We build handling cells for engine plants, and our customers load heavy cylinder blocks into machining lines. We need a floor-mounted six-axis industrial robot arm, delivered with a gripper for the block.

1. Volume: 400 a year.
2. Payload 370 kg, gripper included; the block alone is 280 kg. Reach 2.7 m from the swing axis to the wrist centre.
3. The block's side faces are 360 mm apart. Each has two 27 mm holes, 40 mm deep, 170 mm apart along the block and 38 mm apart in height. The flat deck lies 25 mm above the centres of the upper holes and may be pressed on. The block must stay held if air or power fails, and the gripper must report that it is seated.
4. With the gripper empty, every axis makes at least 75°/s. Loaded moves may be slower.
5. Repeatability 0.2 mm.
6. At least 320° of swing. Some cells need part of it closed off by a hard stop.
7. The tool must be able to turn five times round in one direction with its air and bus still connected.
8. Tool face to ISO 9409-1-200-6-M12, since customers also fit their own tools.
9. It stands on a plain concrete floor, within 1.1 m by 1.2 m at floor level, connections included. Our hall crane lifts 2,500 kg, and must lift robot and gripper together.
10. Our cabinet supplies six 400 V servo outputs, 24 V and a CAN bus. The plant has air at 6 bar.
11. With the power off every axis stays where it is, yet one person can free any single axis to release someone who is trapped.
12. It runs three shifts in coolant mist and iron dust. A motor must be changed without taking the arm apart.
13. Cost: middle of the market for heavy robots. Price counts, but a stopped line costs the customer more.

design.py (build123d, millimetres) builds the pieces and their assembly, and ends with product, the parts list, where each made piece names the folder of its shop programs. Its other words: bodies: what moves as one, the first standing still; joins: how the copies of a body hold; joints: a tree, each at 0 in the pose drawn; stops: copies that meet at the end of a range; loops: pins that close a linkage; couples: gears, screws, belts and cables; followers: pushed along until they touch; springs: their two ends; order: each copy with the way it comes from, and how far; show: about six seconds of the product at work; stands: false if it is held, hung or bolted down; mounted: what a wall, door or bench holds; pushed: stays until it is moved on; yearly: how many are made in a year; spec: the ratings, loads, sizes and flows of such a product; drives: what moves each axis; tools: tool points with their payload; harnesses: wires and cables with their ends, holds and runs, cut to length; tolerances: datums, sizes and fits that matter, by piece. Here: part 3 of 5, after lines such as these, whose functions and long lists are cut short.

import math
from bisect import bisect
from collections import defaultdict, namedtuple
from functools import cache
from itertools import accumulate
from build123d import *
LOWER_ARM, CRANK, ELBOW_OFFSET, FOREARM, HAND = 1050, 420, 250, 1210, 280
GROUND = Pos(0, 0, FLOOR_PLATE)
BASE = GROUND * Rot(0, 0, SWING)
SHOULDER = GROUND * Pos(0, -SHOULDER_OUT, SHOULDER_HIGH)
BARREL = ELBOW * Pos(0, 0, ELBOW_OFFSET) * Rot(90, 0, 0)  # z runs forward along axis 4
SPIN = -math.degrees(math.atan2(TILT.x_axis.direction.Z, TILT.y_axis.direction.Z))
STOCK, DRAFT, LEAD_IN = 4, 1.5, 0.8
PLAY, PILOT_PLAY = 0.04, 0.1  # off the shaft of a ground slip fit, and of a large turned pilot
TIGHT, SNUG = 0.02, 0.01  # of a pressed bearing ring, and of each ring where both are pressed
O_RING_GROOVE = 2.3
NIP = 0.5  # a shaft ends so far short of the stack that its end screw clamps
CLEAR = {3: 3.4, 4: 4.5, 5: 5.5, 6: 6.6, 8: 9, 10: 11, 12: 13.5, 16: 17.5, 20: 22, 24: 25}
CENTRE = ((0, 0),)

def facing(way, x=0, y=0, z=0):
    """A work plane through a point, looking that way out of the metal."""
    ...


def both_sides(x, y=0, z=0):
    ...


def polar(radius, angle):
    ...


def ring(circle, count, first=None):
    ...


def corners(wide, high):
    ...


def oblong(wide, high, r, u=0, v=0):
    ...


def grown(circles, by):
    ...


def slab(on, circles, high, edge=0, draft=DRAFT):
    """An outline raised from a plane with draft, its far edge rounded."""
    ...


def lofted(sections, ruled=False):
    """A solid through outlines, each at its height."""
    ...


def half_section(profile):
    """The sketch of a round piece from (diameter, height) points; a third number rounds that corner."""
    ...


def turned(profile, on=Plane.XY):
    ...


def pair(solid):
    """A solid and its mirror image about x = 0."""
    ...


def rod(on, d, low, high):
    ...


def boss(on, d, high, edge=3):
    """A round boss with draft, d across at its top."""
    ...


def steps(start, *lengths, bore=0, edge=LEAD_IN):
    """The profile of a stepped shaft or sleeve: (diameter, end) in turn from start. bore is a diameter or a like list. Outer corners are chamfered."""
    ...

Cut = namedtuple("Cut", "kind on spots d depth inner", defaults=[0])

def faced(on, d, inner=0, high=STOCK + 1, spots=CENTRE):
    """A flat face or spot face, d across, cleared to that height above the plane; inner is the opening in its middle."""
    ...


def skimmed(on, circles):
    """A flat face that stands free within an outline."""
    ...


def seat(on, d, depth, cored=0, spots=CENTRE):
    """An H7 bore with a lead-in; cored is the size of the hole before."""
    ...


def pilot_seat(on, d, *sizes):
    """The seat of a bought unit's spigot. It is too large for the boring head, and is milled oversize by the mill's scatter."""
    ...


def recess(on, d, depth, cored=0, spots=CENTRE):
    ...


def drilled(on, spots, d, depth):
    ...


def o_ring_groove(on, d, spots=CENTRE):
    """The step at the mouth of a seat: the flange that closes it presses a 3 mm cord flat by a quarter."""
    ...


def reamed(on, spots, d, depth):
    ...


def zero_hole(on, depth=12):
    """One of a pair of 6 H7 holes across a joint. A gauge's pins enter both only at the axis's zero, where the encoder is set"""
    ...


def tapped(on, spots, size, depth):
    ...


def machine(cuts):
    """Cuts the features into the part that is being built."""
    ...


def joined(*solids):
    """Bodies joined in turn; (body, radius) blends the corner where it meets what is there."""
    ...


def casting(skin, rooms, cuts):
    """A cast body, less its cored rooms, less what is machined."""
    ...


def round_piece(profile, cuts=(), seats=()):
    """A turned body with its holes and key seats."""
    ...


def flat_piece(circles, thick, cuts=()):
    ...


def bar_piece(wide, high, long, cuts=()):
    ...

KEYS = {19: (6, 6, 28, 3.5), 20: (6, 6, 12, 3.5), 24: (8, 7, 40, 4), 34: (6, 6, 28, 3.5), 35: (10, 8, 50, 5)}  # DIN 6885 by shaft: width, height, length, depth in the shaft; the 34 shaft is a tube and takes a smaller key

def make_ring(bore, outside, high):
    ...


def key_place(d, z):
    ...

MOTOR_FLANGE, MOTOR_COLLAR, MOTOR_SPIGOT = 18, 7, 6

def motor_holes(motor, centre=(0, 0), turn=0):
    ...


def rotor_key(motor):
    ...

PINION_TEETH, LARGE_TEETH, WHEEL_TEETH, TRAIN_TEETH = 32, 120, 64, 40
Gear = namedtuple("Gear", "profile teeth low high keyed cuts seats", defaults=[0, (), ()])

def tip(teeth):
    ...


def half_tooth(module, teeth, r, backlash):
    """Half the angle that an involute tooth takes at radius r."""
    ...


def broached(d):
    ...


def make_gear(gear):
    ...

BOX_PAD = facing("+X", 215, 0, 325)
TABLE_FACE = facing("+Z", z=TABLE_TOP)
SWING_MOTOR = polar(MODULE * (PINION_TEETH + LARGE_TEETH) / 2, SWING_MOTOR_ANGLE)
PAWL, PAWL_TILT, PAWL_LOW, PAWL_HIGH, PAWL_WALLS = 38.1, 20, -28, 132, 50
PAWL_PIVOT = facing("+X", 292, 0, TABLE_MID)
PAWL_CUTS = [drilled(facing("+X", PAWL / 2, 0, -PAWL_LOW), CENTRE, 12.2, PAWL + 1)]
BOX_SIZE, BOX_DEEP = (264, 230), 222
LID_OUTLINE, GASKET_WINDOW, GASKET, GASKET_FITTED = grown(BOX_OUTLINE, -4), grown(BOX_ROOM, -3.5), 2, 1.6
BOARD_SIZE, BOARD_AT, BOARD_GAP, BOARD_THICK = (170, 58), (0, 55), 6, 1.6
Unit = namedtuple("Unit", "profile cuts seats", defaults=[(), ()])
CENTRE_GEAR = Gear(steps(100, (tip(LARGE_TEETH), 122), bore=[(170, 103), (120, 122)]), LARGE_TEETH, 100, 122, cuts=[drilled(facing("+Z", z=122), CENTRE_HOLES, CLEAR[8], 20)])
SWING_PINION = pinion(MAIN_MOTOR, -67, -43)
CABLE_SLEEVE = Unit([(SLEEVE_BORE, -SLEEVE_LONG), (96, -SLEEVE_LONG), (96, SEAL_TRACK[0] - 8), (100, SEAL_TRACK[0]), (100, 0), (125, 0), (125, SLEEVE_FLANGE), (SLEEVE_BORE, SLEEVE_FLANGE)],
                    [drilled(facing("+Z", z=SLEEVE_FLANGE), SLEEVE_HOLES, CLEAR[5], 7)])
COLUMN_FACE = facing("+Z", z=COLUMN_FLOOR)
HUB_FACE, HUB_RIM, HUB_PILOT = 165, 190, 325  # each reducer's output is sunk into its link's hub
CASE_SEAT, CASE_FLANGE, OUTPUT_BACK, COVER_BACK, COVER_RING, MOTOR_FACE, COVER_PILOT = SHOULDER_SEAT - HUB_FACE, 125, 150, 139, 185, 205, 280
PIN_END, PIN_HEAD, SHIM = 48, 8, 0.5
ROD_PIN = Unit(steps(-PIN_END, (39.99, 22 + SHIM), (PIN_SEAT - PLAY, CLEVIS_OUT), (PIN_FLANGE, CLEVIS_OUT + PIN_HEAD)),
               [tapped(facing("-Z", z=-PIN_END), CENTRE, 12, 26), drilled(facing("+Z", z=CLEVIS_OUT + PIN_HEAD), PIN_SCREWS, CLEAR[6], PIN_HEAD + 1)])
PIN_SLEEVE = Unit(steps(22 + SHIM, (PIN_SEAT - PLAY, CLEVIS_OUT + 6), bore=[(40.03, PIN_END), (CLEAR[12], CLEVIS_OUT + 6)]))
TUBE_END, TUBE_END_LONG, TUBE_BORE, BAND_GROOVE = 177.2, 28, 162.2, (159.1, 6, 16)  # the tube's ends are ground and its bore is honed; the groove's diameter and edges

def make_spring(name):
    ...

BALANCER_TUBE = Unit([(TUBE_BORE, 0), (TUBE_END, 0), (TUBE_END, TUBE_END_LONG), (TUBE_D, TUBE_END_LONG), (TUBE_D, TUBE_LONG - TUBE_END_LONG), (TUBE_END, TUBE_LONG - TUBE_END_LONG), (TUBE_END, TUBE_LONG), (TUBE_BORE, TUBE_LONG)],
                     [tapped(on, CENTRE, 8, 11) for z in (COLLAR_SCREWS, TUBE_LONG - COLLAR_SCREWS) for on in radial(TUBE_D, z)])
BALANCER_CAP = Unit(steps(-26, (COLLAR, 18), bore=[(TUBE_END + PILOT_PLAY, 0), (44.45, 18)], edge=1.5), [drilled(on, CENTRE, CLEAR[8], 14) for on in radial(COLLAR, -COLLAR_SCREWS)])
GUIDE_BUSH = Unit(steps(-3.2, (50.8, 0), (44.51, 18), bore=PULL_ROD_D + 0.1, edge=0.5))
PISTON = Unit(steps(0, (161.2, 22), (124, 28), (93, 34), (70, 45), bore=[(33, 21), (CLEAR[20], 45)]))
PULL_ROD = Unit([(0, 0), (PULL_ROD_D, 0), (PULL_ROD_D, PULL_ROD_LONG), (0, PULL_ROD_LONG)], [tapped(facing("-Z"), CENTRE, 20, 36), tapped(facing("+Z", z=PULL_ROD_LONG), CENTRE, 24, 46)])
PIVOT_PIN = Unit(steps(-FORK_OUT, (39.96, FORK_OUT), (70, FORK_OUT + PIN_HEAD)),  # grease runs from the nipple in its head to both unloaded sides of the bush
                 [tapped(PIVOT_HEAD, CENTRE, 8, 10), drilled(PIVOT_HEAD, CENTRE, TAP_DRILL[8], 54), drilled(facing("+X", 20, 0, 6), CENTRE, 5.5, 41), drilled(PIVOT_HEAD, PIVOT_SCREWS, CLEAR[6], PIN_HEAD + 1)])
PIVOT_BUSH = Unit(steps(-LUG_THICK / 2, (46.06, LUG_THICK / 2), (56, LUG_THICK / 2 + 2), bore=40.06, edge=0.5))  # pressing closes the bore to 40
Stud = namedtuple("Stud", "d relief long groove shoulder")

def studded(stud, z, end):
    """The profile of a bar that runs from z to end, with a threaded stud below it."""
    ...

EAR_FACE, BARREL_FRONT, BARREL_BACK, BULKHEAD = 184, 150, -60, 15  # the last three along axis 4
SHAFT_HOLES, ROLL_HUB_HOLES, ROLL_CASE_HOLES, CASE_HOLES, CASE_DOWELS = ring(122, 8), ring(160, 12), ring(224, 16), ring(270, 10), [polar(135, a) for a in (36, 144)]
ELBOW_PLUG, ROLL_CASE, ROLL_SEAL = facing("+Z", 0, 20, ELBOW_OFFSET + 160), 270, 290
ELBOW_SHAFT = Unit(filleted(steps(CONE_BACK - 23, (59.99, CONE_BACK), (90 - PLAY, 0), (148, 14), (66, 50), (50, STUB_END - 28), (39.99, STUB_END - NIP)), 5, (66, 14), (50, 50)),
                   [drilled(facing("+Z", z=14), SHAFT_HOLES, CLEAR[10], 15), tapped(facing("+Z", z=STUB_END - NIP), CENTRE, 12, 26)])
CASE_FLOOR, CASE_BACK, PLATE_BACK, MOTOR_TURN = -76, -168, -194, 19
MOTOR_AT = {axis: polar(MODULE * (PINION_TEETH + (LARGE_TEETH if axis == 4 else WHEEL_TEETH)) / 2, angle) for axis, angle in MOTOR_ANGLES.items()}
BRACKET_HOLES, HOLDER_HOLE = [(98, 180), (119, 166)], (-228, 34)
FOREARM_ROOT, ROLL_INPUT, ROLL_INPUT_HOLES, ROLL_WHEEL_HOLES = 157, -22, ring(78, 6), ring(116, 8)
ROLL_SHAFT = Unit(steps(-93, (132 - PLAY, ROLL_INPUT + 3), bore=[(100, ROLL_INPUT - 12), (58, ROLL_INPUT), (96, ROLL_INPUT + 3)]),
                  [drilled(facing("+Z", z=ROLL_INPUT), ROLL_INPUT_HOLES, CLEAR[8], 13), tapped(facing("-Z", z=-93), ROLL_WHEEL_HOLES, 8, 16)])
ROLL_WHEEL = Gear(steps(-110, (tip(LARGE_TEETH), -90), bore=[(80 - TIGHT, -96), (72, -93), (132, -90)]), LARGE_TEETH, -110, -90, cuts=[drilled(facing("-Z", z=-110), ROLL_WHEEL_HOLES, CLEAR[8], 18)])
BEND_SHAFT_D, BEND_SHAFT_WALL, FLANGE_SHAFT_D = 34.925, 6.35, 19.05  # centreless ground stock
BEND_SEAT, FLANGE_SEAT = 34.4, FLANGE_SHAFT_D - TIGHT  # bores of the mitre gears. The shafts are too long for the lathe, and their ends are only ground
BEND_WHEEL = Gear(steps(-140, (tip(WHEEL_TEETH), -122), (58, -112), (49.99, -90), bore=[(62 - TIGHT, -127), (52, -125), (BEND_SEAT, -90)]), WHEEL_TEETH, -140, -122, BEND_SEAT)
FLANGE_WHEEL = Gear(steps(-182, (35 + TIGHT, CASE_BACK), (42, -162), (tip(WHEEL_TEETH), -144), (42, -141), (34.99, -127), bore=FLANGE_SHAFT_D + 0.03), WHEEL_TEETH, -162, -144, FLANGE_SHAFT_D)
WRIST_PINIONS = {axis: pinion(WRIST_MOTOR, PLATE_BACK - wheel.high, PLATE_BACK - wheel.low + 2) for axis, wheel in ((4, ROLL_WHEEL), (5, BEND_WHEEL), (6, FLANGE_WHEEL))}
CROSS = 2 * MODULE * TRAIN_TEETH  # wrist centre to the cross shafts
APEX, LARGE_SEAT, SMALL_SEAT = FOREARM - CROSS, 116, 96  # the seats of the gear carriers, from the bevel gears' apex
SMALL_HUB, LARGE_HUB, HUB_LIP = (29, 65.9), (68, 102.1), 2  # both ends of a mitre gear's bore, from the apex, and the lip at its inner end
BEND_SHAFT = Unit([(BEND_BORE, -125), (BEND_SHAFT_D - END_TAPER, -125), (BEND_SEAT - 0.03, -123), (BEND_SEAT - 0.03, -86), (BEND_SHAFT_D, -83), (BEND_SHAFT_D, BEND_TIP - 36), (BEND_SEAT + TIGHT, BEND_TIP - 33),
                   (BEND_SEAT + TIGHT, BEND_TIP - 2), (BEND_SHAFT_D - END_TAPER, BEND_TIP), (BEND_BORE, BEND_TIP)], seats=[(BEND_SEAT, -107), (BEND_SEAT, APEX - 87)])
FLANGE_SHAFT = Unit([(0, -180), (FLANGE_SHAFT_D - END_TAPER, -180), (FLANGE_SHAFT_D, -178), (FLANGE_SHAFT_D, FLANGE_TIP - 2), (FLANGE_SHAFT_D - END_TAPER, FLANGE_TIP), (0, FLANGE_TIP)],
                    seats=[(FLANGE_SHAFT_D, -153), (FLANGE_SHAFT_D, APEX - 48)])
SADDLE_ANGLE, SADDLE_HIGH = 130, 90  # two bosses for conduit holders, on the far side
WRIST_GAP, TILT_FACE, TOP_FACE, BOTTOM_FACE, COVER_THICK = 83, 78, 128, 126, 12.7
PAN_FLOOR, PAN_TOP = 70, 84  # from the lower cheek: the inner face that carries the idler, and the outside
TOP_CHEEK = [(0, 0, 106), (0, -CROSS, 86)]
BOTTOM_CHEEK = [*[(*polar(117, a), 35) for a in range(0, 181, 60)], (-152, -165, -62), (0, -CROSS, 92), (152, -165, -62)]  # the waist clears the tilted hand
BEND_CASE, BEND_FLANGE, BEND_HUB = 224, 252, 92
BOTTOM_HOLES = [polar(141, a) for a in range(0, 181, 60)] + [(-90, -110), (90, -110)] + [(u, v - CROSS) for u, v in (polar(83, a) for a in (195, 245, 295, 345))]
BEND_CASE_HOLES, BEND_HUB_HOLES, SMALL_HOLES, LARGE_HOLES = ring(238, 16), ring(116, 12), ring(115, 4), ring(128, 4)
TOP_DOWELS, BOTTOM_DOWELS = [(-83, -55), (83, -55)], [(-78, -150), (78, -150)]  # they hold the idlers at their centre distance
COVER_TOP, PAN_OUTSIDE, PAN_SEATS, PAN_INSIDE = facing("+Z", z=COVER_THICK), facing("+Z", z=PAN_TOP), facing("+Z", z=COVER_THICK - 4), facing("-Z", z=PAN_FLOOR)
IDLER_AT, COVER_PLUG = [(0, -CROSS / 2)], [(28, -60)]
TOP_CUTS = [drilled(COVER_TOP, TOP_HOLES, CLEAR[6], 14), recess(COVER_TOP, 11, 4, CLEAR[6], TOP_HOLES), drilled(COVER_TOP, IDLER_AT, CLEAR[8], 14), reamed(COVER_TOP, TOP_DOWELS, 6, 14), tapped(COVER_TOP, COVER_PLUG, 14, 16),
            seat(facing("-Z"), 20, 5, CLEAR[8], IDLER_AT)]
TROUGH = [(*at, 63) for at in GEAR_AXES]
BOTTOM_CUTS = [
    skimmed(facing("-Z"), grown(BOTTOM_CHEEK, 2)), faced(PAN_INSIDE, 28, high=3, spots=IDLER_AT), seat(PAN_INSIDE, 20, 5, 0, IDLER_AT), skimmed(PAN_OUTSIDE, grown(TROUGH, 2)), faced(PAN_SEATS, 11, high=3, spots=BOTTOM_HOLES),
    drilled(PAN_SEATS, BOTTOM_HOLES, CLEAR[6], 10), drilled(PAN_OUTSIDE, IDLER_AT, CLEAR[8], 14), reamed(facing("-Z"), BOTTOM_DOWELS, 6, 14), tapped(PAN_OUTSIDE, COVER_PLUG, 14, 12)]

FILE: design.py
def make_top_cover():
    with BuildPart() as part:
        add(slab(Plane.XY, grown(TOP_CHEEK, -1), COVER_THICK, 3, 0))
        machine(TOP_CUTS)
    return part.part


def pan_notch(u, v, wide, low):
    """A notch round a screw or dowel, open to the pan's side."""
    centre = 0 if v >= 0 else -CROSS if v < -CROSS else v + 10
    outward = math.degrees(math.atan2(v - centre, u))
    return slab(facing("+Z", u, v, low), [(0, 0, wide / 2), (*polar(40, outward), wide / 2)], 110, draft=0)


def bottom_cover_skin():
    """A pan over the reducer of axis 5, with a trough for the gears and a notch for each screw."""
    pan = lofted([(z, grown(BOTTOM_CHEEK, -inset)) for z, inset in ((-3, 0), (14, 0.5), (46, 16), (54, 25))], ruled=True)
    return joined(pan, (slab(facing("+Z", z=30), TROUGH, PAN_TOP + 3 - 30, 10), 3)) - [pan_notch(*at, 13, PAN_SEATS.origin.Z + 2) for at in BOTTOM_HOLES + BOTTOM_DOWELS]


def bottom_cover_rooms():
    hollow = lofted([(z, grown(BOTTOM_CHEEK, -inset)) for z, inset in ((-40, 14), (14, 14), (47, 28))], ruled=True) - [pan_notch(*at, 26, -50) for at in BOTTOM_HOLES + BOTTOM_DOWELS]
    reducer = turned([(0, -40), (256, -40), (256, 15), (228, 22), (212, 43), (0, 43)])
    gears = slab(facing("+Z", z=-40), grown(TROUGH, -7), 117, 4, 0) - boss(facing("-Z", *IDLER_AT[0], PAN_FLOOR + 12), 26, 14, 1)
    return [hollow, reducer, gears, turned([(0, -40), (146, -40), (146, 6), (100, 40), (0, 40)], facing("+Z", 0, -CROSS))]


def make_bottom_cover():
    return casting(bottom_cover_skin(), bottom_cover_rooms(), BOTTOM_CUTS)


def hub_lip(bore, z):
    return [(bore, z + HUB_LIP), (bore - 2 * HUB_LIP, z + HUB_LIP), (bore - 2 * HUB_LIP, z)]


# Two nested pairs of mitre gears share one apex; a third pair lies at the wrist centre. They come as ground, matched pairs, and a shim behind each
# sets its marked mounting distance. z runs from the apex to the gear's back
Bevel = namedtuple("Bevel", "teeth face back bore")
BEVEL_MODULE, BEVEL_BACKLASH = 4, 0.1
SMALL_BEVEL = Bevel(18, 14, [(54, 45), (42, 45), (42, 46 - SHIM), (35 + SNUG, 46 - SHIM), (35 + SNUG, 65.4), (34, SMALL_HUB[1]), (FLANGE_SEAT + 0.6, SMALL_HUB[1]), (FLANGE_SEAT, 65.6),
                             *hub_lip(FLANGE_SEAT, SMALL_HUB[0])], FLANGE_SEAT)
LARGE_BEVEL = Bevel(26, 17, [(84, 62), (84, 70), (58, 70), (58, 72 - SHIM), (50 + SNUG, 72 - SHIM), (50 + SNUG, 101.6), (49, LARGE_HUB[1]), (BEND_SEAT + 0.6, LARGE_HUB[1]), (BEND_SEAT, 101.8),
                             *hub_lip(BEND_SEAT, LARGE_HUB[0]), (52, LARGE_HUB[0]), (52, 66), (62 - SNUG, 66), (62 - SNUG, 47)], BEND_SEAT)


def bevel_toe(bevel):
    """The size of the teeth's small end against their large end."""
    return 1 - bevel.face * math.sqrt(2) / (BEVEL_MODULE * bevel.teeth)


def bevel_blank(bevel):
    pitch, rise, toe, front = BEVEL_MODULE * bevel.teeth / 2, BEVEL_MODULE / math.sqrt(2), bevel_toe(bevel), bevel.back[-1][1]
    return [(4 * pitch * toe - 2 * front, front), (2 * toe * (pitch + rise), toe * (pitch - rise)), (2 * (pitch + rise), pitch - rise), *bevel.back]


def bevel_flank(bevel):
    """One side of the tooth gap about +x at the large end, from root to tip; the gap's faces run from these points to the apex."""
    pitch, teeth, points = BEVEL_MODULE * bevel.teeth / 2, bevel.teeth * math.sqrt(2), []
    for high in (-1.2, -0.5, -0.15, 0.25, 0.7, 1.15):
        angle = math.sqrt(2) * (math.pi / teeth - half_tooth(BEVEL_MODULE, teeth, BEVEL_MODULE * (teeth / 2 + high), BEVEL_BACKLASH))
        r, z = pitch + high * BEVEL_MODULE / math.sqrt(2), pitch - high * BEVEL_MODULE / math.sqrt(2)
        point = Vector(r * math.cos(angle), r * math.sin(angle), z)
        points.append(point * (2 * pitch / (point.X + point.Z)))
    return points


def make_bevel_gear(bevel):
    flank = bevel_flank(bevel)
    corner = flank + [Vector(p.X, -p.Y, p.Z) for p in flank[::-1]]
    gap = Solid.make_loft([Wire.make_polygon([p * size for p in corner]) for size in (bevel_toe(bevel) - 0.02, 1.02)], ruled=True)
    with BuildPart() as part:
        revolve(half_section(bevel_blank(bevel)), Axis.Z)
        add([gap.rotate(Axis.Z, 360 * (k + 0.5) / bevel.teeth) for k in range(bevel.teeth)], mode=Mode.SUBTRACT, clean=False)
        add(broached(bevel.bore), mode=Mode.SUBTRACT, clean=False)
    return part.part


SMALL_CARRIER = Unit(steps(46, (80 - PLAY, SMALL_SEAT), (125, SMALL_SEAT + 8), bore=[(62 - SNUG, 66), (54, SMALL_SEAT + 8)]), [drilled(facing("+Z", z=SMALL_SEAT + 8), SMALL_HOLES, CLEAR[5], 9)])
LARGE_CARRIER = Unit(steps(72, (112 - PILOT_PLAY, LARGE_SEAT), (142 - PILOT_PLAY, LARGE_SEAT + 8), bore=[(90 - SNUG, 102.2), (80, LARGE_SEAT + 8)]), [drilled(facing("+Z", z=LARGE_SEAT + 8), LARGE_HOLES, CLEAR[5], 9)])
TRANSFER_GEAR = Gear(steps(SMALL_HUB[0] + HUB_LIP + NIP, (FLANGE_SEAT - 0.01, 66), (42, TOP_FACE - 17), (tip(TRAIN_TEETH), TOP_FACE - 3)), TRAIN_TEETH, TOP_FACE - 17, TOP_FACE - 3, 0, [tapped(facing("-Z", z=SMALL_HUB[0] + HUB_LIP + NIP), CENTRE, 6, 14)], [(FLANGE_SEAT, 48)])
BEND_TRAIN = BOTTOM_FACE + PAN_FLOOR
CROSS_GEAR = Gear(steps(LARGE_HUB[0] + HUB_LIP + NIP, (BEND_SEAT - 0.01, 102.2), (58, BEND_TRAIN - 17), (tip(TRAIN_TEETH), BEND_TRAIN - 3)), TRAIN_TEETH, BEND_TRAIN - 17, BEND_TRAIN - 3, 0, [tapped(facing("-Z", z=LARGE_HUB[0] + HUB_LIP + NIP), CENTRE, 12, 24)], [(BEND_SEAT, 86.5)])
IDLER = Gear(steps(3, (tip(TRAIN_TEETH), 17), bore=[(37, 5), (42 - TIGHT, 17)], edge=0.5), TRAIN_TEETH, 3, 17)  # z from the cover inward
IDLER_PIN = Unit(steps(-4.5, (19.98, 17), (26, 20), edge=0.5), [tapped(facing("-Z", z=-4.5), CENTRE, 8, 15)])  # its head clamps the bearing on a spacer
BEND_GEAR_FACES = BEND_TRAIN - TILT_FACE - 17, BEND_TRAIN - TILT_FACE - 3
BEND_GEAR = Gear(steps(BEND_GEAR_FACES[0], (tip(TRAIN_TEETH), BEND_GEAR_FACES[1]), bore=20.02, edge=0.5), TRAIN_TEETH, *BEND_GEAR_FACES, 20)
BEND_REDUCER = {  # outward from the tilting body's face
    "case": Unit(steps(3, (BEND_CASE - PLAY, 38), (BEND_FLANGE, 54), (222, 70), (206, 88), bore=[(190.1, 14.95), (200.1, 50.05), (190.1, 88)]), [recess(facing("+Z", z=54), CLEAR[8], 16, spots=BEND_CASE_HOLES)]),
    "output": Unit(steps(-4, (60 - PLAY, 0), (190, 15), (200, 50), (190, BEND_HUB), bore=[(0, 9.95), (40.1, 50.05), (30.1, BEND_HUB)]),
                   [recess(facing("+Z", z=BEND_HUB), CLEAR[12], BEND_HUB, spots=BEND_HUB_HOLES), recess(facing("+Z", z=BEND_HUB), 20, 21, spots=BEND_HUB_HOLES)]),
    "input": Unit(steps(10, (40, 50), (25, BEND_GEAR.low), (20, BEND_GEAR.high - NIP), edge=0.3), [tapped(facing("+Z", z=BEND_GEAR.high - NIP), CENTRE, 6, 15)], [(20, BEND_GEAR.low + 6.7)])}

# Tilting body, axis 6 reducer and tool flange: z from the wrist centre to the tool
TILT_FRONT, FLANGE_BACK, FLANGE_CASE_HOLES, FLANGE_HUB_HOLES = 190, 252, ring(183, 12), ring(98, 8)
TOOL_HOLES, TOOL_DOWEL = ring(200, 6), [(100, 0)]  # holes and 125 centring bore of ISO 9409-1-200-6-M12
TILT_SEAT, FLANGE_DOWEL, FLANGE_ZERO = 28, [(0, 49)], 258  # the seat takes the support bearing and a lip seal outside it
TILT_PLUGS = [facing("+Y", 0, 71, 108), facing("-Y", 0, -71, 108)]  # fill and drain the oil bath of the centre mitre gears and reducer 6
TILT_CUTS = [
    faced(facing("+X", TILT_FACE), 152, 96), seat(facing("+X", TILT_FACE), 110 - TIGHT, TILT_SEAT, 96), skimmed(facing("-X", -TILT_FACE), oblong(150, 150, 20)), seat(facing("-X", -TILT_FACE), 60, 5),
    skimmed(facing("+Z", z=TILT_FRONT), oblong(206, 206, 20)), pilot_seat(facing("+Z", z=TILT_FRONT), 160, 14, 150), o_ring_groove(facing("+Z", z=TILT_FRONT), 160),
    tapped(facing("-X", -TILT_FACE), BEND_HUB_HOLES, 12, 22), tapped(facing("+Z", z=TILT_FRONT), FLANGE_CASE_HOLES, 8, 15),
    *[tapped(on, CENTRE, 14, 29) for on in TILT_PLUGS], zero_hole(facing("+Y", 60, 74)), zero_hole(facing("+Y", 0, 101, TILT_FRONT - 7))]


def tilt_skin():
    return joined(*pair(boss(facing("+X"), 146, TILT_FACE + STOCK)), (turned([(0, 0), (140, 0), (142, 143, 30), (202, 175, 6), (202, TILT_FRONT + STOCK), (0, TILT_FRONT + STOCK)]), 6))


def tilt_rooms():
    return [turned([(0, 0), (80, 0), (100, 140, 40), (150, 172, 6), (150, TILT_FRONT + 50), (0, TILT_FRONT + 50)]), turned([(0, -46), (96, -46, 12), (96, 120), (0, 120)], facing("+X"))]


def make_tilting_body():
    return casting(tilt_skin(), tilt_rooms(), TILT_CUTS)


FLANGE_REDUCER = {
    "case": Unit(steps(76, (70, 178), (160 - PLAY, TILT_FRONT), (200, 208), (165, 248), bore=[(30.1, 99.95), (40.1, 130.05), (30.1, 195.95), (150.1, 230.05), (140.1, 248)]), [recess(facing("+Z", z=208), CLEAR[8], 18, spots=FLANGE_CASE_HOLES)]),
    "output": Unit(steps(196, (150, 230), (140, FLANGE_BACK), (60 - PLAY, FLANGE_BACK + 4)), [tapped(facing("+Z", z=FLANGE_BACK), FLANGE_HUB_HOLES, 12, 22), reamed(facing("+Z", z=FLANGE_BACK), FLANGE_DOWEL, 10, 13)]),
    "input": Unit(steps(SMALL_HUB[0] + HUB_LIP + NIP, (FLANGE_SEAT - 0.01, SMALL_HUB[1] + SHIM), (30, 100), (40, 130), (30, 195)), [tapped(facing("-Z", z=SMALL_HUB[0] + HUB_LIP + NIP), CENTRE, 6, 14)], [(FLANGE_SEAT, 48)])}
TOOL_FLANGE = Unit(steps(FLANGE_BACK, (226, HAND), bore=[(60, HAND - 8), (125, HAND)]),
                   [drilled(facing("+Z", z=HAND - 8), FLANGE_HUB_HOLES, CLEAR[12], 21), recess(facing("+Z", z=HAND - 8), 20, 12, CLEAR[12], FLANGE_HUB_HOLES), tapped(facing("+Z", z=HAND), TOOL_HOLES, 12, 32), reamed(facing("+Z", z=HAND), TOOL_DOWEL, 12, 15),
                    reamed(facing("-Z", z=FLANGE_BACK), FLANGE_DOWEL, 10, 13), zero_hole(facing("-X", -113, 0, FLANGE_ZERO))])

# ---------------------------------------------------------------- Gripper: z out of the tool face, y up
BACK_THICK, FORK_THICK, FORK_SPAN = 31.75, 25.4, 400
BACK_PLATE = [(245, -230, 10), (245, 15, 10), (102, 215, 10), (-102, 215, 10), (-245, 15, 10), (-245, -230, 10)]
# The fork plates ride on two size 30 profile rails. They open wide enough to pass the engine block, and close their pins into its side holes;
# the clamp then sets the nose plate down on the block's deck, and the probes in the pad report it.
RAIL_MID, RAIL_GAUGE, RAIL_LONG, RAIL_SIZE, JAW_STROKE = -106, 122, 490, (28, 26), 45
RAIL_ROWS, RAIL_HOLES = (-RAIL_GAUGE / 2, RAIL_GAUGE / 2), [(80 * (k - 2.5), 0) for k in range(6)]
CARRIAGE_AT, CARRIAGE_HIGH, CARRIAGE_HOLES = 138, 45, corners(60, 40)
CARRIAGE_TAP = tapped(facing("+Z", z=CARRIAGE_HIGH), CARRIAGE_HOLES, 8, 14)
JAW_ROD, JAW_CYLINDER_HOLES = 64, corners(120, 77)  # the rods' height over the back plate
SLIDE_HOLES, BACK_FACE, BACK_SUNK = [(u, v + 168) for u, v in corners(176, 56)], facing("+Z", z=BACK_THICK), 13
DRIVE_HOLES, NIPPLES = ring(248, 2, 0), [polar(124, a) for a in (15, 25, 35)]  # for the rotor of the tool's feed-through
TERMINAL_AT, TERMINAL_HIGH, TERMINAL_HOLES = (-124, 72), 80, corners(78, 78)  # the valve terminal, on the far side
BACK_CUTS = [drilled(BACK_FACE, TOOL_HOLES, CLEAR[12], 33), recess(BACK_FACE, 20, BACK_SUNK, CLEAR[12], TOOL_HOLES), reamed(BACK_FACE, TOOL_DOWEL, 12, 33), tapped(BACK_FACE, SLIDE_HOLES, 10, 22),
             drilled(BACK_FACE, DRIVE_HOLES, CLEAR[6], 33), drilled(BACK_FACE, NIPPLES, 16, 33), tapped(BACK_FACE, [(TERMINAL_AT[0] + u, TERMINAL_AT[1] + v) for u, v in TERMINAL_HOLES], 6, 14),
             tapped(BACK_FACE, [(u, RAIL_MID + v) for u, v in [(u, v) for u, _ in RAIL_HOLES for v in RAIL_ROWS] + JAW_CYLINDER_HOLES], 8, 19), seat(facing("-Z"), 125, 6)]
CENTRING_RING = Unit(steps(-8, (125 - PILOT_PLAY, 5.8), bore=108))
JAW_SIZE, JAW_LONG, JAW_MID, JAW_SCREWS = (101.6, 50.8), 256, 88, corners(27, 228)
JAW_FLOOR = BACK_THICK + CARRIAGE_HIGH - JAW_MID  # of the channel that takes both carriages
JAW_CUTS = [Cut("skim", facing("-Y", 0, JAW_FLOOR, JAW_LONG / 2), oblong(JAW_SIZE[0] + 8, RAIL_GAUGE + 62, 2), 0, JAW_SIZE[1] / 2 + JAW_FLOOR + 1),
            tapped(facing("-X", -JAW_SIZE[0] / 2, BACK_THICK + JAW_ROD - JAW_MID, JAW_LONG / 2), CENTRE, 12, 24), tapped(facing("+X", JAW_SIZE[0] / 2, 0, JAW_LONG / 2), JAW_SCREWS, 12, 24),
            drilled(facing("+Y", CARRIAGE_AT - (FORK_SPAN - JAW_SIZE[0]) / 2, JAW_SIZE[1] / 2, JAW_LONG / 2), [(u, v + row) for u, v in CARRIAGE_HOLES for row in RAIL_ROWS], CLEAR[8], 38)]
FORK_LUG = (509, -66)
FORK_PLATE = [(66, -229, 6), (650, -216, 6), (650, -100, 6), (545, -82, -12), (*FORK_LUG, 21), (473, -82, -12), (232, -80, -14), (117, 22, 6), (66, 22, 6)]  # along the tool, up
BLOCK_PINS = [(579, -127), (409, -165)]
FORK_PLATE_HOLES = [(JAW_MID + u, RAIL_MID + v) for u, v in JAW_SCREWS]
FORK_PLATE_CUTS = [drilled(facing("+Z", z=FORK_THICK), FORK_PLATE_HOLES + BLOCK_PINS, CLEAR[12], 27), drilled(facing("+Z", z=FORK_THICK), [FORK_LUG], CLEAR[16], 27)]
BLOCK_PIN = Unit([(0, 0), (35, 0), (37, 1), (37, 19), (35, 20), (26, 20), (26, 44), (18, 54), (0, 54)], [tapped(facing("-Z"), CENTRE, 12, 24)])  # carries the engine block
CLAMP_HIGH, SLIDE_FACE, CLAMP_BAR, CLAMP_LONG, CLAMP_STROKE = 68, 236, 76.2, 260, 50
HEAD_PLATE, HEAD_HOLES, CLAMP_HOLES = oblong(140, 124, 6, v=-8), corners(110, 56), [(0, -20), (0, 20)]
HEAD_CUTS = [drilled(facing("+Z", z=BACK_THICK), HEAD_HOLES + CLAMP_HOLES, CLEAR[10], 33)]
PAD_SIZE, PAD_SCREWS, PROBES = (152.4, 38.1), [(0, 50), (0, 210)], [(x, z) for x in (60, -60) for z in (135, 182)]
CLAMP_CUTS = [tapped(facing("-Z"), CLAMP_HOLES, 10, 22), tapped(facing("+Z", z=CLAMP_LONG), CLAMP_HOLES, 10, 22), tapped(facing("-Y", y=-CLAMP_BAR / 2), PAD_SCREWS, 10, 22)]
PAD_CUTS = [drilled(facing("-Y", y=-PAD_SIZE[1] / 2), PAD_SCREWS, CLEAR[10], 39), tapped(facing("-Y", y=-PAD_SIZE[1] / 2), PROBES, 16, 43)]
NOSE_PLATE, NOSE_CUTS = oblong(130, 186, 8, v=-60), [drilled(facing("+Z", z=BACK_THICK), CLAMP_HOLES, CLEAR[10], 33)]
CYLINDER_TAPS = [tapped(on, CENTRE, 8, 15) for on in (facing("+X", 75, 185, 55), facing("-X", -75, 208, 55))]


def rail_bar(long, gap=0):
    """The rail's section, with a ball groove down each side."""
    half, high = RAIL_SIZE[0] / 2 + gap, RAIL_SIZE[1] + gap
    side = [(half, 0), (half, 9), (half - 4, 13), (half - 4, 16), (half, 20), (half, high)]
    with BuildPart() as part:
        with BuildSketch(Plane.YZ):
            Polygon(*side, *[(-y, z) for y, z in side[::-1]], align=None)
        extrude(amount=long / 2, both=True)
    return part.part


def make_jaw_rail():
    top = facing("+Z", z=RAIL_SIZE[1])
    with BuildPart() as part:
        add(rail_bar(RAIL_LONG))
        machine([recess(top, 14, 12, spots=RAIL_HOLES), drilled(top, RAIL_HOLES, CLEAR[8], RAIL_SIZE[1])])
    return part.part


def make_jaw_carriage():
    with BuildPart() as part:
        add(slab(facing("+Z", z=6), oblong(120, 58, 3), CARRIAGE_HIGH - 7, 1, 0))
        add(slab(facing("+Z", z=6), oblong(93, 60, 1), CARRIAGE_HIGH - 6, draft=0))
        add(rail_bar(122, 0.03), mode=Mode.SUBTRACT)
        machine([CARRIAGE_TAP])
    return part.part


def jaw_piston(gap=0, stroke=0):
    """A piston and its rod, from the cylinder's middle outward, up to the stud."""
    return [(0, 2), (50 + gap, 2), (50 + gap, 18 + stroke), (20 + gap, 18 + stroke), (20 + gap, FORK_SPAN / 2 - JAW_SIZE[0])]


def make_jaw_cylinder():
    bore = jaw_piston(0.1, JAW_STROKE)
    with BuildPart() as part:
        add(flat_piece(oblong(140, 92, 6), 14, [drilled(facing("+Z", z=14), JAW_CYLINDER_HOLES, CLEAR[8], 15)]))
        add(slab(Plane.XY, oblong(190, 60, 3), JAW_ROD + 31, 2, 0))
        add([turned([*bore, (0, bore[-1][1])], on) for on in both_sides(0, 0, JAW_ROD)], mode=Mode.SUBTRACT)
    return part.part


def make_jaw_piston():
    end = jaw_piston()[-1][1]
    return round_piece([*jaw_piston(), (12, end), (12, end + 20), (0, end + 20)])


def make_clamp_cylinder():
    with BuildPart() as part:
        add(flat_piece(oblong(204, 90, 8, v=168), 16, [drilled(facing("+Z", z=16), SLIDE_HOLES, CLEAR[10], 17)]))
        add(slab(facing("+Z", z=16), oblong(150, 180, 8, v=135), 138, 3, 0))
        add(slab(facing("+X", 75, 82, 58), oblong(50, 74, 4), 18, 2, 0))  # the rod lock
        add(rod(facing("+Y", 0, 0, 95), 80.1, 110 - CLAMP_STROKE, 140), mode=Mode.SUBTRACT)
        add(Solid.make_box(30.1, 30 + CLAMP_STROKE, 80, Plane((-15.05, 110 - CLAMP_STROKE, 95))), mode=Mode.SUBTRACT)
        machine(CYLINDER_TAPS)
    return part.part


def make_clamp_slide():
    face = facing("+Z", 0, CLAMP_HIGH, SLIDE_FACE - BACK_THICK)
    with BuildPart() as part:
        add(rod(facing("+Y", 0, 0, 95), 80, 110, 140))
        add(Solid.make_box(30, 30, 70, Plane((-15, 110, 95))))
        add(slab(face.offset(-50), oblong(140, 190, 6, v=40), 50, draft=0))
        machine([tapped(face, HEAD_HOLES, 10, 22), recess(face, 20, 12, spots=CLAMP_HOLES)])
    return part.part


def make_probe():
    return round_piece(steps(-125, (8, -38), (16, 0), (27, 150), (16, 185)))


# ---------------------------------------------------------------- Dress pack
CONDUIT, HOLDER_D, HOLDER_STAND, HOSE_STAND, SWIVEL = 62, 31.75, 95, 32, 35
HOLDER_STUD = Stud(16, 13, 24, 4, HOLDER_D)
TORQUE_LUG = 180, 195  # along axis 4: the lug of the forearm's feed-through, which the holder rod's end holds
HOLDER_ROD_LONG = TORQUE_LUG[0] - BARREL_BACK
HOLDER_ROD = Unit(studded(HOLDER_STUD, 0, HOLDER_ROD_LONG), [tapped(facing("+Z", z=HOLDER_ROD_LONG), CENTRE, 10, 24)])
HOLDER_WALL, HOLDER_LONG, BOOM_SCREWS = 3.175, 590, [(0, 18), (0, 48)]
BOOM_TOP = facing("+Y", 0, HOLDER_D / 2)
BOOM_CUTS = [drilled(BOOM_TOP, [(u, v) for u, v in BOOM_SCREWS], CLEAR[6], 6)]
PINCH, PINCH_HOLES = facing("+X", 26, 0, -23), [(-13, 0), (13, 0)]
ROD_CLAMP_CUTS = [recess(PINCH, CLEAR[6], 26, spots=PINCH_HOLES), tapped(PINCH.offset(-27), PINCH_HOLES, 6, 17), tapped(facing("+Z", z=34), CENTRE, 12, 15)]
BRACKET_THICK, BRACKET_BEND, BRACKET_X = 6.35, 11, 70
BRACKET_UPRIGHT = [(BRACKET_THICK + BRACKET_BEND, 154), (75, 154), (75, 225), (-40, 275), (-40, 450), (-165, 450), (-165, 222), (BRACKET_THICK + BRACKET_BEND, 222)]  # forward of the gear case, up
BRACKET_FOOT, BRACKET_EYE, VALVE_AT = (134, 154, 196), (-100, 280), (-102, 385)
VALVE_HOLES, BRACKET_SIDE = corners(102, 84), Plane((BRACKET_X, 0, 0), x_dir=(0, 0, 1), z_dir=(-1, 0, 0))
BRACKET_CUTS = [drilled(facing("+Z", z=BRACKET_THICK), BRACKET_HOLES, CLEAR[8], 7), tapped(BRACKET_SIDE, [(VALVE_AT[0] + u, VALVE_AT[1] + v) for u, v in VALVE_HOLES], 6, 9)]


def make_dress_bracket():
    outer = BRACKET_THICK + BRACKET_BEND
    reach, low, high = BRACKET_FOOT
    with BuildPart() as part:
        with BuildSketch(Plane.XZ.offset(-high)):
            with Locations((BRACKET_X + outer, outer)):
                Circle(outer)
                Circle(BRACKET_BEND, mode=Mode.SUBTRACT)
                Rectangle(outer, outer, align=Align.MAX, mode=Mode.INTERSECT)
            with Locations((BRACKET_X + outer, 0)):
                Rectangle(reach - BRACKET_X - outer, BRACKET_THICK, align=Align.MIN)
        extrude(amount=high - low)
        with BuildSketch(BRACKET_SIDE):
            Polygon(*BRACKET_UPRIGHT, align=None)
            with Locations(BRACKET_EYE):
                Circle(32, mode=Mode.SUBTRACT)
        extrude(amount=-BRACKET_THICK)
        machine(BRACKET_CUTS)
    return part.part


# Air service unit on the bracket: filter with bowl, regulator with gauge, and two solenoid valves that fill and dump the line. z runs outward, v is up.
SERVICE_LOW, SERVICE_DEEP = -50, 168
SERVICE_PORTS = {"solenoid": tapped(facing("+Z", z=SERVICE_DEEP), [(0, -32), (0, 20)], 12, 12), "bowl": tapped(facing("-Y", 0, SERVICE_LOW, 138), CENTRE, 20, 12), "gauge": tapped(facing("-X", -42, 0, 72), CENTRE, 10, 12)}


def make_air_service_block():
    with BuildPart() as part:
        add(flat_piece(oblong(118, 100, 5), 10, [drilled(facing("+Z", z=10), VALVE_HOLES, CLEAR[6], 11)]))
        add(slab(Plane.XY, oblong(84, -2 * SERVICE_LOW, 6), 112, 2, 0))
        add(slab(Plane.XY, oblong(72, 92, 8, v=-4), SERVICE_DEEP, 3, 0))
        add(slab(facing("+Y", 0, -SERVICE_LOW, 60), oblong(56, 76, 6), 16, 3, 0))
        add(turned([(0, 0), (26, 0), (26, 8), (38, 8), (36, 34, 4), (0, 34)], facing("+Y", 0, 42, 140)))
        machine(SERVICE_PORTS.values())
    return part.part


def make_air_service_solenoid():
    with BuildPart() as part:
        add(slab(Plane.XY, oblong(44, 26, 3), 30, 2, 0))
        add(turned([(0, -10), (12, -10), (12, 0), (18, 0), (18, 44, 2), (0, 44)]))
    return part.part


def make_air_service_bowl():
    return round_piece([(0, -10), (20, -10), (20, 0), (48, 0), (48, 12), (43, 12), (41, 56, 14), (12, 58), (12, 70), (0, 70)])


def make_air_service_gauge():
    return round_piece([(0, -10), (10, -10), (10, 0), (16, 0), (16, 6), (42, 6, 2), (42, 26, 1), (37, 26), (37, 23), (0, 23)])


def make_valve_terminal():
    with BuildPart() as part:
        add(flat_piece(oblong(92, 92, 5), 6, [drilled(facing("+Z", z=6), TERMINAL_HOLES, CLEAR[6], 7)]))
        add(slab(Plane.XY, oblong(62, 84, 4), TERMINAL_HIGH, 2, 0))
    return part.part


# Axes 4 and 6 turn 15 times round, so the dress pack crosses each in a ring-shaped rotary feed-through, with two air passages and five slip rings
ROLL_FEED_PORTS = [(-190, -35, z) for z in (208, 226, 244)], [(*polar(140, SADDLE_ANGLE + a), 197) for a in (-8, 0, 8)]  # on the stator, on the rotor
ROLL_FEED_LIP, TOOL_FEED_BASE = FOREARM_ROOT + 26, 213
TOOL_FEED_PORTS = [(138, y, 229) for y in (-8, 10, 28)], [(*at, HAND + BACK_THICK + 2) for at in NIPPLES]
TOOL_FEED_HOLES = ring(183, 12, 15 - SPIN)
BOOM = Pos(140, -38, 250) * Rot(0, 0, -5.5) * Rot(0, 90, 0)  # the holder tube sits on a spigot of the stator
BOOM_TAPS = tapped(Plane(BOOM * BOOM_TOP.offset(-HOLDER_WALL).location), BOOM_SCREWS, 6, 16)
DRIVE_TAPS = tapped(facing("+Z", z=HAND), DRIVE_HOLES, 6, 16)


def make_roll_feed_stator():
    low, high = TORQUE_LUG
    with BuildPart() as part:
        revolve(half_section([(300.1, 152), (330, 152, 2), (336, 160), (336, high, 5), (300.1, high), (300.1, 180.05), (308.1, 180.05), (308.1, 167.95), (300.1, 167.95)]), Axis.Z)
        add(slab(facing("+Z", z=low), [(*HOLDER_HOLE, 18), (-180, -40, 12), (-170, 44, 12)], high - low, 1, 0))
        add(slab(facing("+Z", -186, -52, 165), oblong(40, 34, 4), 92, 2, 0) - rod(Plane.XY, 330, high, 260))
        machine([drilled(facing("+Z", z=high), [HOLDER_HOLE], CLEAR[10], high - low)])
    return part.part


def make_roll_feed_rotor():
    lip = FOREARM_ROOT + 20
    return round_piece([(272, 152), (300, 152), (300, 168), (308, 168), (308, 180), (300, 180), (300, 197, 1), (256, 197, 2), (252, ROLL_FEED_LIP), (206, ROLL_FEED_LIP), (206, lip), (261, lip), (261, 160), (272, 160)],
                       [recess(facing("+Z", z=ROLL_FEED_LIP), CLEAR[10], ROLL_FEED_LIP - lip, spots=ROLL_CASE_HOLES)])


def make_tool_feed_stator():
    with BuildPart() as part:
        revolve(half_section([(166, 208), (248, 208, 6), (248, 245.5), (228, 245.5), (228, TOOL_FEED_BASE), (166, TOOL_FEED_BASE)]), Axis.Z)
        add(slab(facing("+X", 118, 10, 229), oblong(58, 26, 4), 20, 1, 0))
        add(slab(facing("+Z", z=218), [(122, -18, 4), (110, -50, 4), (132, -50, 4), (134, -22, 4)], 27, draft=0))
        add(turned([(0, -12), (36, -12), (36, 0), (25.3, 0), (25.3, 65), (23, 66), (0, 66)], Plane(BOOM)) - [rod(Plane.XY, 250, 245.5, 270), rod(Plane.XY, 274, 262, 280)])
        machine([recess(facing("+Z", z=TOOL_FEED_BASE), CLEAR[8], 5, spots=TOOL_FEED_HOLES), BOOM_TAPS])
    return part.part


def make_tool_feed_rotor():
    with BuildPart() as part:
        revolve(half_section([(210, TOOL_FEED_BASE + 0.1), (227.9, TOOL_FEED_BASE + 0.1), (227.9, 245.6), (244, 245.6), (244, 265), (268, 265), (268, HAND), (227, HAND), (227, 251), (210, 251)]), Axis.Z)
        add([rod(facing("+Z", *at, HAND), 14, 0, BACK_THICK + 2) for at in NIPPLES])
        machine([DRIVE_TAPS, drilled(facing("-X", -123, 0, FLANGE_ZERO), CENTRE, 7, 10)])
    return part.part


def make_hose_guide():
    """Two halves screwed together round a flared bore along y, on an M12 stud."""
    with BuildPart() as part:
        add(slab(Plane.XY, oblong(60, 56, 10), 62, 8, 0))
        add(rod(Plane.XY, 12, -16, 0))
        add([rod(facing("+Z", u, v, 62), 10, -4, 5) for u, v in corners(36, 32)])
        add(slab(facing("+Z", z=HOSE_STAND - 0.5), oblong(70, 66, 10), 1, draft=0) - rod(Plane.XY, 50, 0, 62), mode=Mode.SUBTRACT)
        add(turned([(0, -28), (30, -28), (18, -14), (18, 14), (30, 28), (0, 28)], facing("+Y", z=HOSE_STAND)), mode=Mode.SUBTRACT)
    return part.part


def make_rod_clamp():
    """A slit block that two screws draw shut on the holder rod, which runs along y."""
    with BuildPart() as part:
        add(slab(facing("+Z", z=-31), oblong(52, 50, 6), 65, 3, 0))
        add(rod(Plane.XZ, HOLDER_D, -30, 30), mode=Mode.SUBTRACT)
        Box(2, 50, 31, align=(Align.CENTER, Align.CENTER, Align.MAX), mode=Mode.SUBTRACT)
        machine(ROD_CLAMP_CUTS)
    return part.part


def make_conduit_holder():
    """A trumpet about y, on a foot with an M12 stud."""
    foot = 34 - HOLDER_STAND
    with BuildPart() as part:
        add(slab(Plane.XZ.offset(-18), [(0, 0, 60), (-50, foot + 8, 8), (50, foot + 8, 8)], 36, draft=0))
        add(turned([(0, -34), (92, -34, 6), (92, 34, 6), (0, 34)], Plane.XZ))
        add(rod(Plane.XY, 12, foot - 12, foot))
        add(turned([(0, -34), (CONDUIT + 14, -34), (CONDUIT, -16), (CONDUIT, 16), (CONDUIT + 14, 34), (0, 34)], Plane.XZ), mode=Mode.SUBTRACT)
    return part.part


def make_swivel_holder():
    """The same trumpet in a ball joint, locked at a slant to take the conduit that comes down over the gear case."""
    foot, slant = 34 - HOLDER_STAND, Plane.XZ.rotated((SWIVEL, 0, 0))
    with BuildPart() as part:
        Sphere(56)
        add(turned([(0, -34), (130, -34), (130, 34), (0, 34)], slant), mode=Mode.INTERSECT)
        add(slab(facing("+Z", z=foot), oblong(70, 36, 8), 30, draft=0))
        add(rod(Plane.XY, 12, foot - 12, foot))
        add(turned([(0, -70), (CONDUIT + 14, -70), (CONDUIT + 14, -34), (CONDUIT, -16), (CONDUIT, 16), (CONDUIT + 14, 34), (CONDUIT + 14, 70), (0, 70)], slant), mode=Mode.SUBTRACT)
    return part.part

def make_conduit_gland():
    barb = -BRACKET_THICK - 0.3
    return round_piece([(58, barb - 4), (62.6, barb - 4), (65.4, barb), (63.6, barb), (63.6, 0), (80, 0), (80, 30, 2), (CONDUIT, 30), (CONDUIT, 3), (58, 3)])


def make_tube_cap():
    return round_piece(steps(-14, (HOLDER_D - 2 * HOLDER_WALL + 0.5, 0), (HOLDER_D, 3)))


# ---------------------------------------------------------------- Turned pieces, gears, plates and bars, from the sizes above
def make_cable_sleeve():
    return round_piece(*CABLE_SLEEVE)


def make_rod_pin():
    return round_piece(*ROD_PIN)


def make_pin_sleeve():
    return round_piece(*PIN_SLEEVE)


def make_balancer_tube():
    return round_piece(*BALANCER_TUBE)


def make_balancer_cap():
    return round_piece(*BALANCER_CAP)


def make_guide_bush():
    return round_piece(*GUIDE_BUSH)


def make_piston():
    d, low, high = BAND_GROOVE
    with BuildPart() as part:
        add(round_piece(*PISTON))
        revolve(half_section([(d, low), (TUBE_BORE, low), (TUBE_BORE, high), (d, high)]), Axis.Z, mode=Mode.SUBTRACT)
    return part.part


def make_guide_band():
    d, low, high = BAND_GROOVE
    return make_ring(d, TUBE_BORE - 0.1, high - low - 0.3)


def make_pull_rod():
    return round_piece(*PULL_ROD)


def make_pivot_pin():
    return round_piece(*PIVOT_PIN)


def make_pivot_bush():
    return round_piece(*PIVOT_BUSH)


def make_elbow_shaft():
    return round_piece(*ELBOW_SHAFT)


def make_roll_shaft():
    return round_piece(*ROLL_SHAFT)


def make_bend_shaft():
    return round_piece(*BEND_SHAFT)


def make_flange_shaft():
    return round_piece(*FLANGE_SHAFT)


def make_idler_pin():
    return round_piece(*IDLER_PIN)


def make_tool_flange():
    return round_piece(*TOOL_FLANGE)


def make_centring_ring():
    return round_piece(*CENTRING_RING)


def make_block_pin():
    return round_piece(*BLOCK_PIN)


def make_holder_rod():
    return round_piece(*HOLDER_ROD)


def make_holder_tube():
    bore = HOLDER_D - 2 * HOLDER_WALL
    return round_piece([(bore, 0), (HOLDER_D, 0), (HOLDER_D, HOLDER_LONG), (bore, HOLDER_LONG)], BOOM_CUTS)


def make_small_gear_carrier():
    return round_piece(*SMALL_CARRIER)


def make_small_bevel_gear():
    return make_bevel_gear(SMALL_BEVEL)


def make_large_gear_carrier():
    return round_piece(*LARGE_CARRIER)


def make_large_bevel_gear():
    return make_bevel_gear(LARGE_BEVEL)


def make_centre_gear():
    return make_gear(CENTRE_GEAR)


def make_swing_pinion():
    return make_gear(SWING_PINION)


def make_roll_wheel():
    return make_gear(ROLL_WHEEL)


def make_bend_wheel():
    return make_gear(BEND_WHEEL)


def make_flange_wheel():
    return make_gear(FLANGE_WHEEL)


def make_transfer_gear():
    return make_gear(TRANSFER_GEAR)


def make_cross_gear():
    return make_gear(CROSS_GEAR)


def make_idler():
    return make_gear(IDLER)


def make_bend_gear():
    return make_gear(BEND_GEAR)


def make_roll_pinion():
    return make_gear(WRIST_PINIONS[4])


def make_bend_pinion():
    return make_gear(WRIST_PINIONS[5])


def make_flange_pinion():
    return make_gear(WRIST_PINIONS[6])


def make_outer_spring():
    return make_spring("Outer spring")


def make_middle_spring():
    return make_spring("Middle spring")


def make_inner_spring():
    return make_spring("Inner spring")


def make_back_plate():
    return flat_piece(BACK_PLATE, BACK_THICK, BACK_CUTS)


def make_fork_plate():
    return flat_piece(FORK_PLATE, FORK_THICK, FORK_PLATE_CUTS)


def make_head_plate():
    return flat_piece(HEAD_PLATE, BACK_THICK, HEAD_CUTS)


def make_nose_plate():
    return flat_piece(NOSE_PLATE, BACK_THICK, NOSE_CUTS)


def make_jaw_block():
    return bar_piece(*JAW_SIZE, JAW_LONG, JAW_CUTS)


def make_stop_pawl():
    return bar_piece(PAWL, PAWL, PAWL_HIGH - PAWL_LOW, PAWL_CUTS)


def make_clamp_arm():
    return bar_piece(CLAMP_BAR, CLAMP_BAR, CLAMP_LONG, CLAMP_CUTS)


def make_clamp_pad():
    return bar_piece(*PAD_SIZE, CLAMP_LONG, PAD_CUTS)


# ---------------------------------------------------------------- Assembly: each copy's place and body, in the order of fitting
AT, BODIES, JOINS = defaultdict(list), defaultdict(list), []
OVER = Rot(180, 0, 0)


def fit(piece, body, *spots):
    AT[piece] += spots
    copies = [f"{piece}-{k + 1}" for k in range(len(AT[piece]) - len(spots), len(AT[piece]))]
    BODIES[body] += copies
    return copies


def place_of(copy):
    piece, _, number = copy.rpartition("-")
    return AT[piece][int(number) - 1]


def point(frame, x=0, y=0, z=0):
    return [round(v, 4) for v in (frame * Pos(x, y, z)).position]


def way(frame, x=0, y=0, z=0):
    return [round(v, 7) for v in (frame * Pos(x, y, z)).position - frame.position]


def put(copies, travel, *further, frame=None):
    """The copies come in along their own axis from that far (negative: from below), after any further moves."""
    frame = frame or place_of(copies[0])
    if further:
        return {"put": copies, "path": [way(frame, z=travel), *further]}
    return {"put": copies, "from": way(frame, z=math.copysign(1, travel)), "travel": abs(travel)}


def bench(name, work, frame, travel, *further):
    """A group that is built aside and then fitted as one."""
    return [{"group": name, "steps": work}, put([f"@{name}"], travel, *further, frame=frame)]


def screws(size, length, body, frame, spots=CENTRE, lift=0, travel=0, then=()):
    copies = fit(f"Screw M{size}x{length}", body, *[frame * Pos(u, v, lift) for u, v in spots])
    return put(copies, travel or length + 4, *then)


def bearing(name, place, shaft, housing, travel, *further):
    """shaft, housing: the body that carries each ring, and the copy that it is pressed on or in, if any."""
    rings = fit(f"Bearing {name} inner ring", shaft[0], place) + fit(f"Bearing {name} outer ring", housing[0], place)
    JOINS.extend([copy, held[1], "press"] for copy, held in zip(rings, (shaft, housing)) if held[1:])
    return put(rings, travel, *further)


def pressed(copies, into, how="press"):
    JOINS.extend([copy, into, how] for copy in copies)
    return copies


def key(body, frame, d, z, *further):
    return put(fit("Key {}x{}x{}".format(*KEYS[round(d)]), body, frame * key_place(d, z)), 12, *further)


def plugs(body, frame, spots=CENTRE):
    return put(fit("Oil plug", body, *[frame * Pos(u, v) for u, v in spots]), 20)


def greased(body, frame, nipples, vents):
    return [put(fit(piece, body, frame * on.location), 15) for piece, planes in (("Grease nipple", nipples), ("Blanking plug", vents)) for on in planes]


def meshed(angle, wheel_turn, wheel_teeth):
    """How far a pinion, standing at that angle from its wheel, is turned so that the teeth mesh."""
    return angle + 180 + 180 / PINION_TEETH + (angle - wheel_turn) * wheel_teeth / PINION_TEETH


def motor_steps(axis, kind, motor, body, frame, shaft, gear, end, screw, washer=None):
    rotor, tip_end = f"rotor {axis}", shaft * Pos(0, 0, end) * OVER
    work = [put(fit(f"{kind} motor", body, frame) + fit(f"{kind} motor rotor", rotor, shaft), 50), key(rotor, shaft, *rotor_key(motor)), put(fit(gear, rotor, shaft), -80)]
    work += [put(fit(washer, rotor, tip_end), 20)] if washer else []
    work += [screws(*screw, rotor, tip_end, lift=WASHERS[washer][2] if washer else 0)]
    return [put(fit(f"O-ring {motor.spigot}", body, frame * Pos(0, 0, -O_RING_GROOVE / 2)), 30), *bench(f"motor {axis}", work, frame, 450), screws(motor.screw, 35 if kind == "Main" else 30, body, frame, motor_holes(motor), MOTOR_FLANGE, 420)]


def clamp(piece, body, frame, on, *further, turn=0):
    return put(fit(piece, body, frame * on.location * Pos(0, 0, CLAMPS[piece][1]) * Rot(0, 0, turn)), CLAMPS[piece][2] + 9, *further)


def sealed(copies, against):
    return pressed(copies, against, "glue")


WASHERS = {"Anchor washer": (25, 44, 4), "End washer 50": (13, 50, 4), "End washer 48": (11, 48, 4), "End washer 36": (9, 36, 3), "End washer 28": (6.6, 28, 2.5), "Board spacer": (3.2, 6, BOARD_GAP),
           "Idler spacer": (20, 26, 5), "Shim 19": (19.1, 26, SHIM), "Shim 35": (35.1, 45, SHIM), "Shim 40": (40, 50, SHIM), "Shim 50": (50.1, 62, SHIM), "Shim 60": (60, 75, SHIM)}
SEALS = {"Seal 425": (425, 485, 20), "Seal 100": (100, 120, 12), "Seal 90": (90, 110, 12), "Seal 52": (52, 68, 8), "Seal 270": (ROLL_CASE, ROLL_SEAL, 12), "Seal 80": (80, 110, 10),
         "Seal 35": (BEND_SHAFT_D, 52, 7), "Seal 35x80": (BEND_SHAFT_D, 80, 8)}
CLAMPS = {"Base clamp": (29, 36, 30), "Column clamp": (29, 111, 14), "Arm clamp": (22, 36, 16), "Hose clamp": (17, 38, 12), "Tool clamp": (13.5, 38, 12)}
TABLE_FRAME, COLUMN_FRAME, FLOOR_FRAME = BASE * TABLE_FACE.location, GROUND * TABLE_FACE.location, GROUND * COLUMN_FACE.location
BOX = BASE * BOX_PAD.location
PAWL_FRAME = BASE * Pos(PAWL_PIVOT.origin) * Rot(-PAWL_TILT, 0, 0)
LID = BOX * Pos(0, 0, BOX_DEEP + GASKET_FITTED)
BOARD = LID * Pos(*BOARD_AT, -BOARD_GAP - BOARD_THICK)
MOTOR_1 = FLOOR_FRAME * Pos(*SWING_MOTOR)
HUBS = {axis: SHOULDER * on.location for axis, on in zip((2, 3), both_sides(HUB_FACE))}
MOTORS = {1: MOTOR_1, **{axis: hub * Pos(0, 0, MOTOR_FACE) for axis, hub in HUBS.items()},
          **{axis: BARREL * Pos(*MOTOR_AT[axis], PLATE_BACK) * Rot(0, 0, MOTOR_TURN + turn) * OVER for axis, turn in ((4, -90), (5, -90), (6, 180))}}
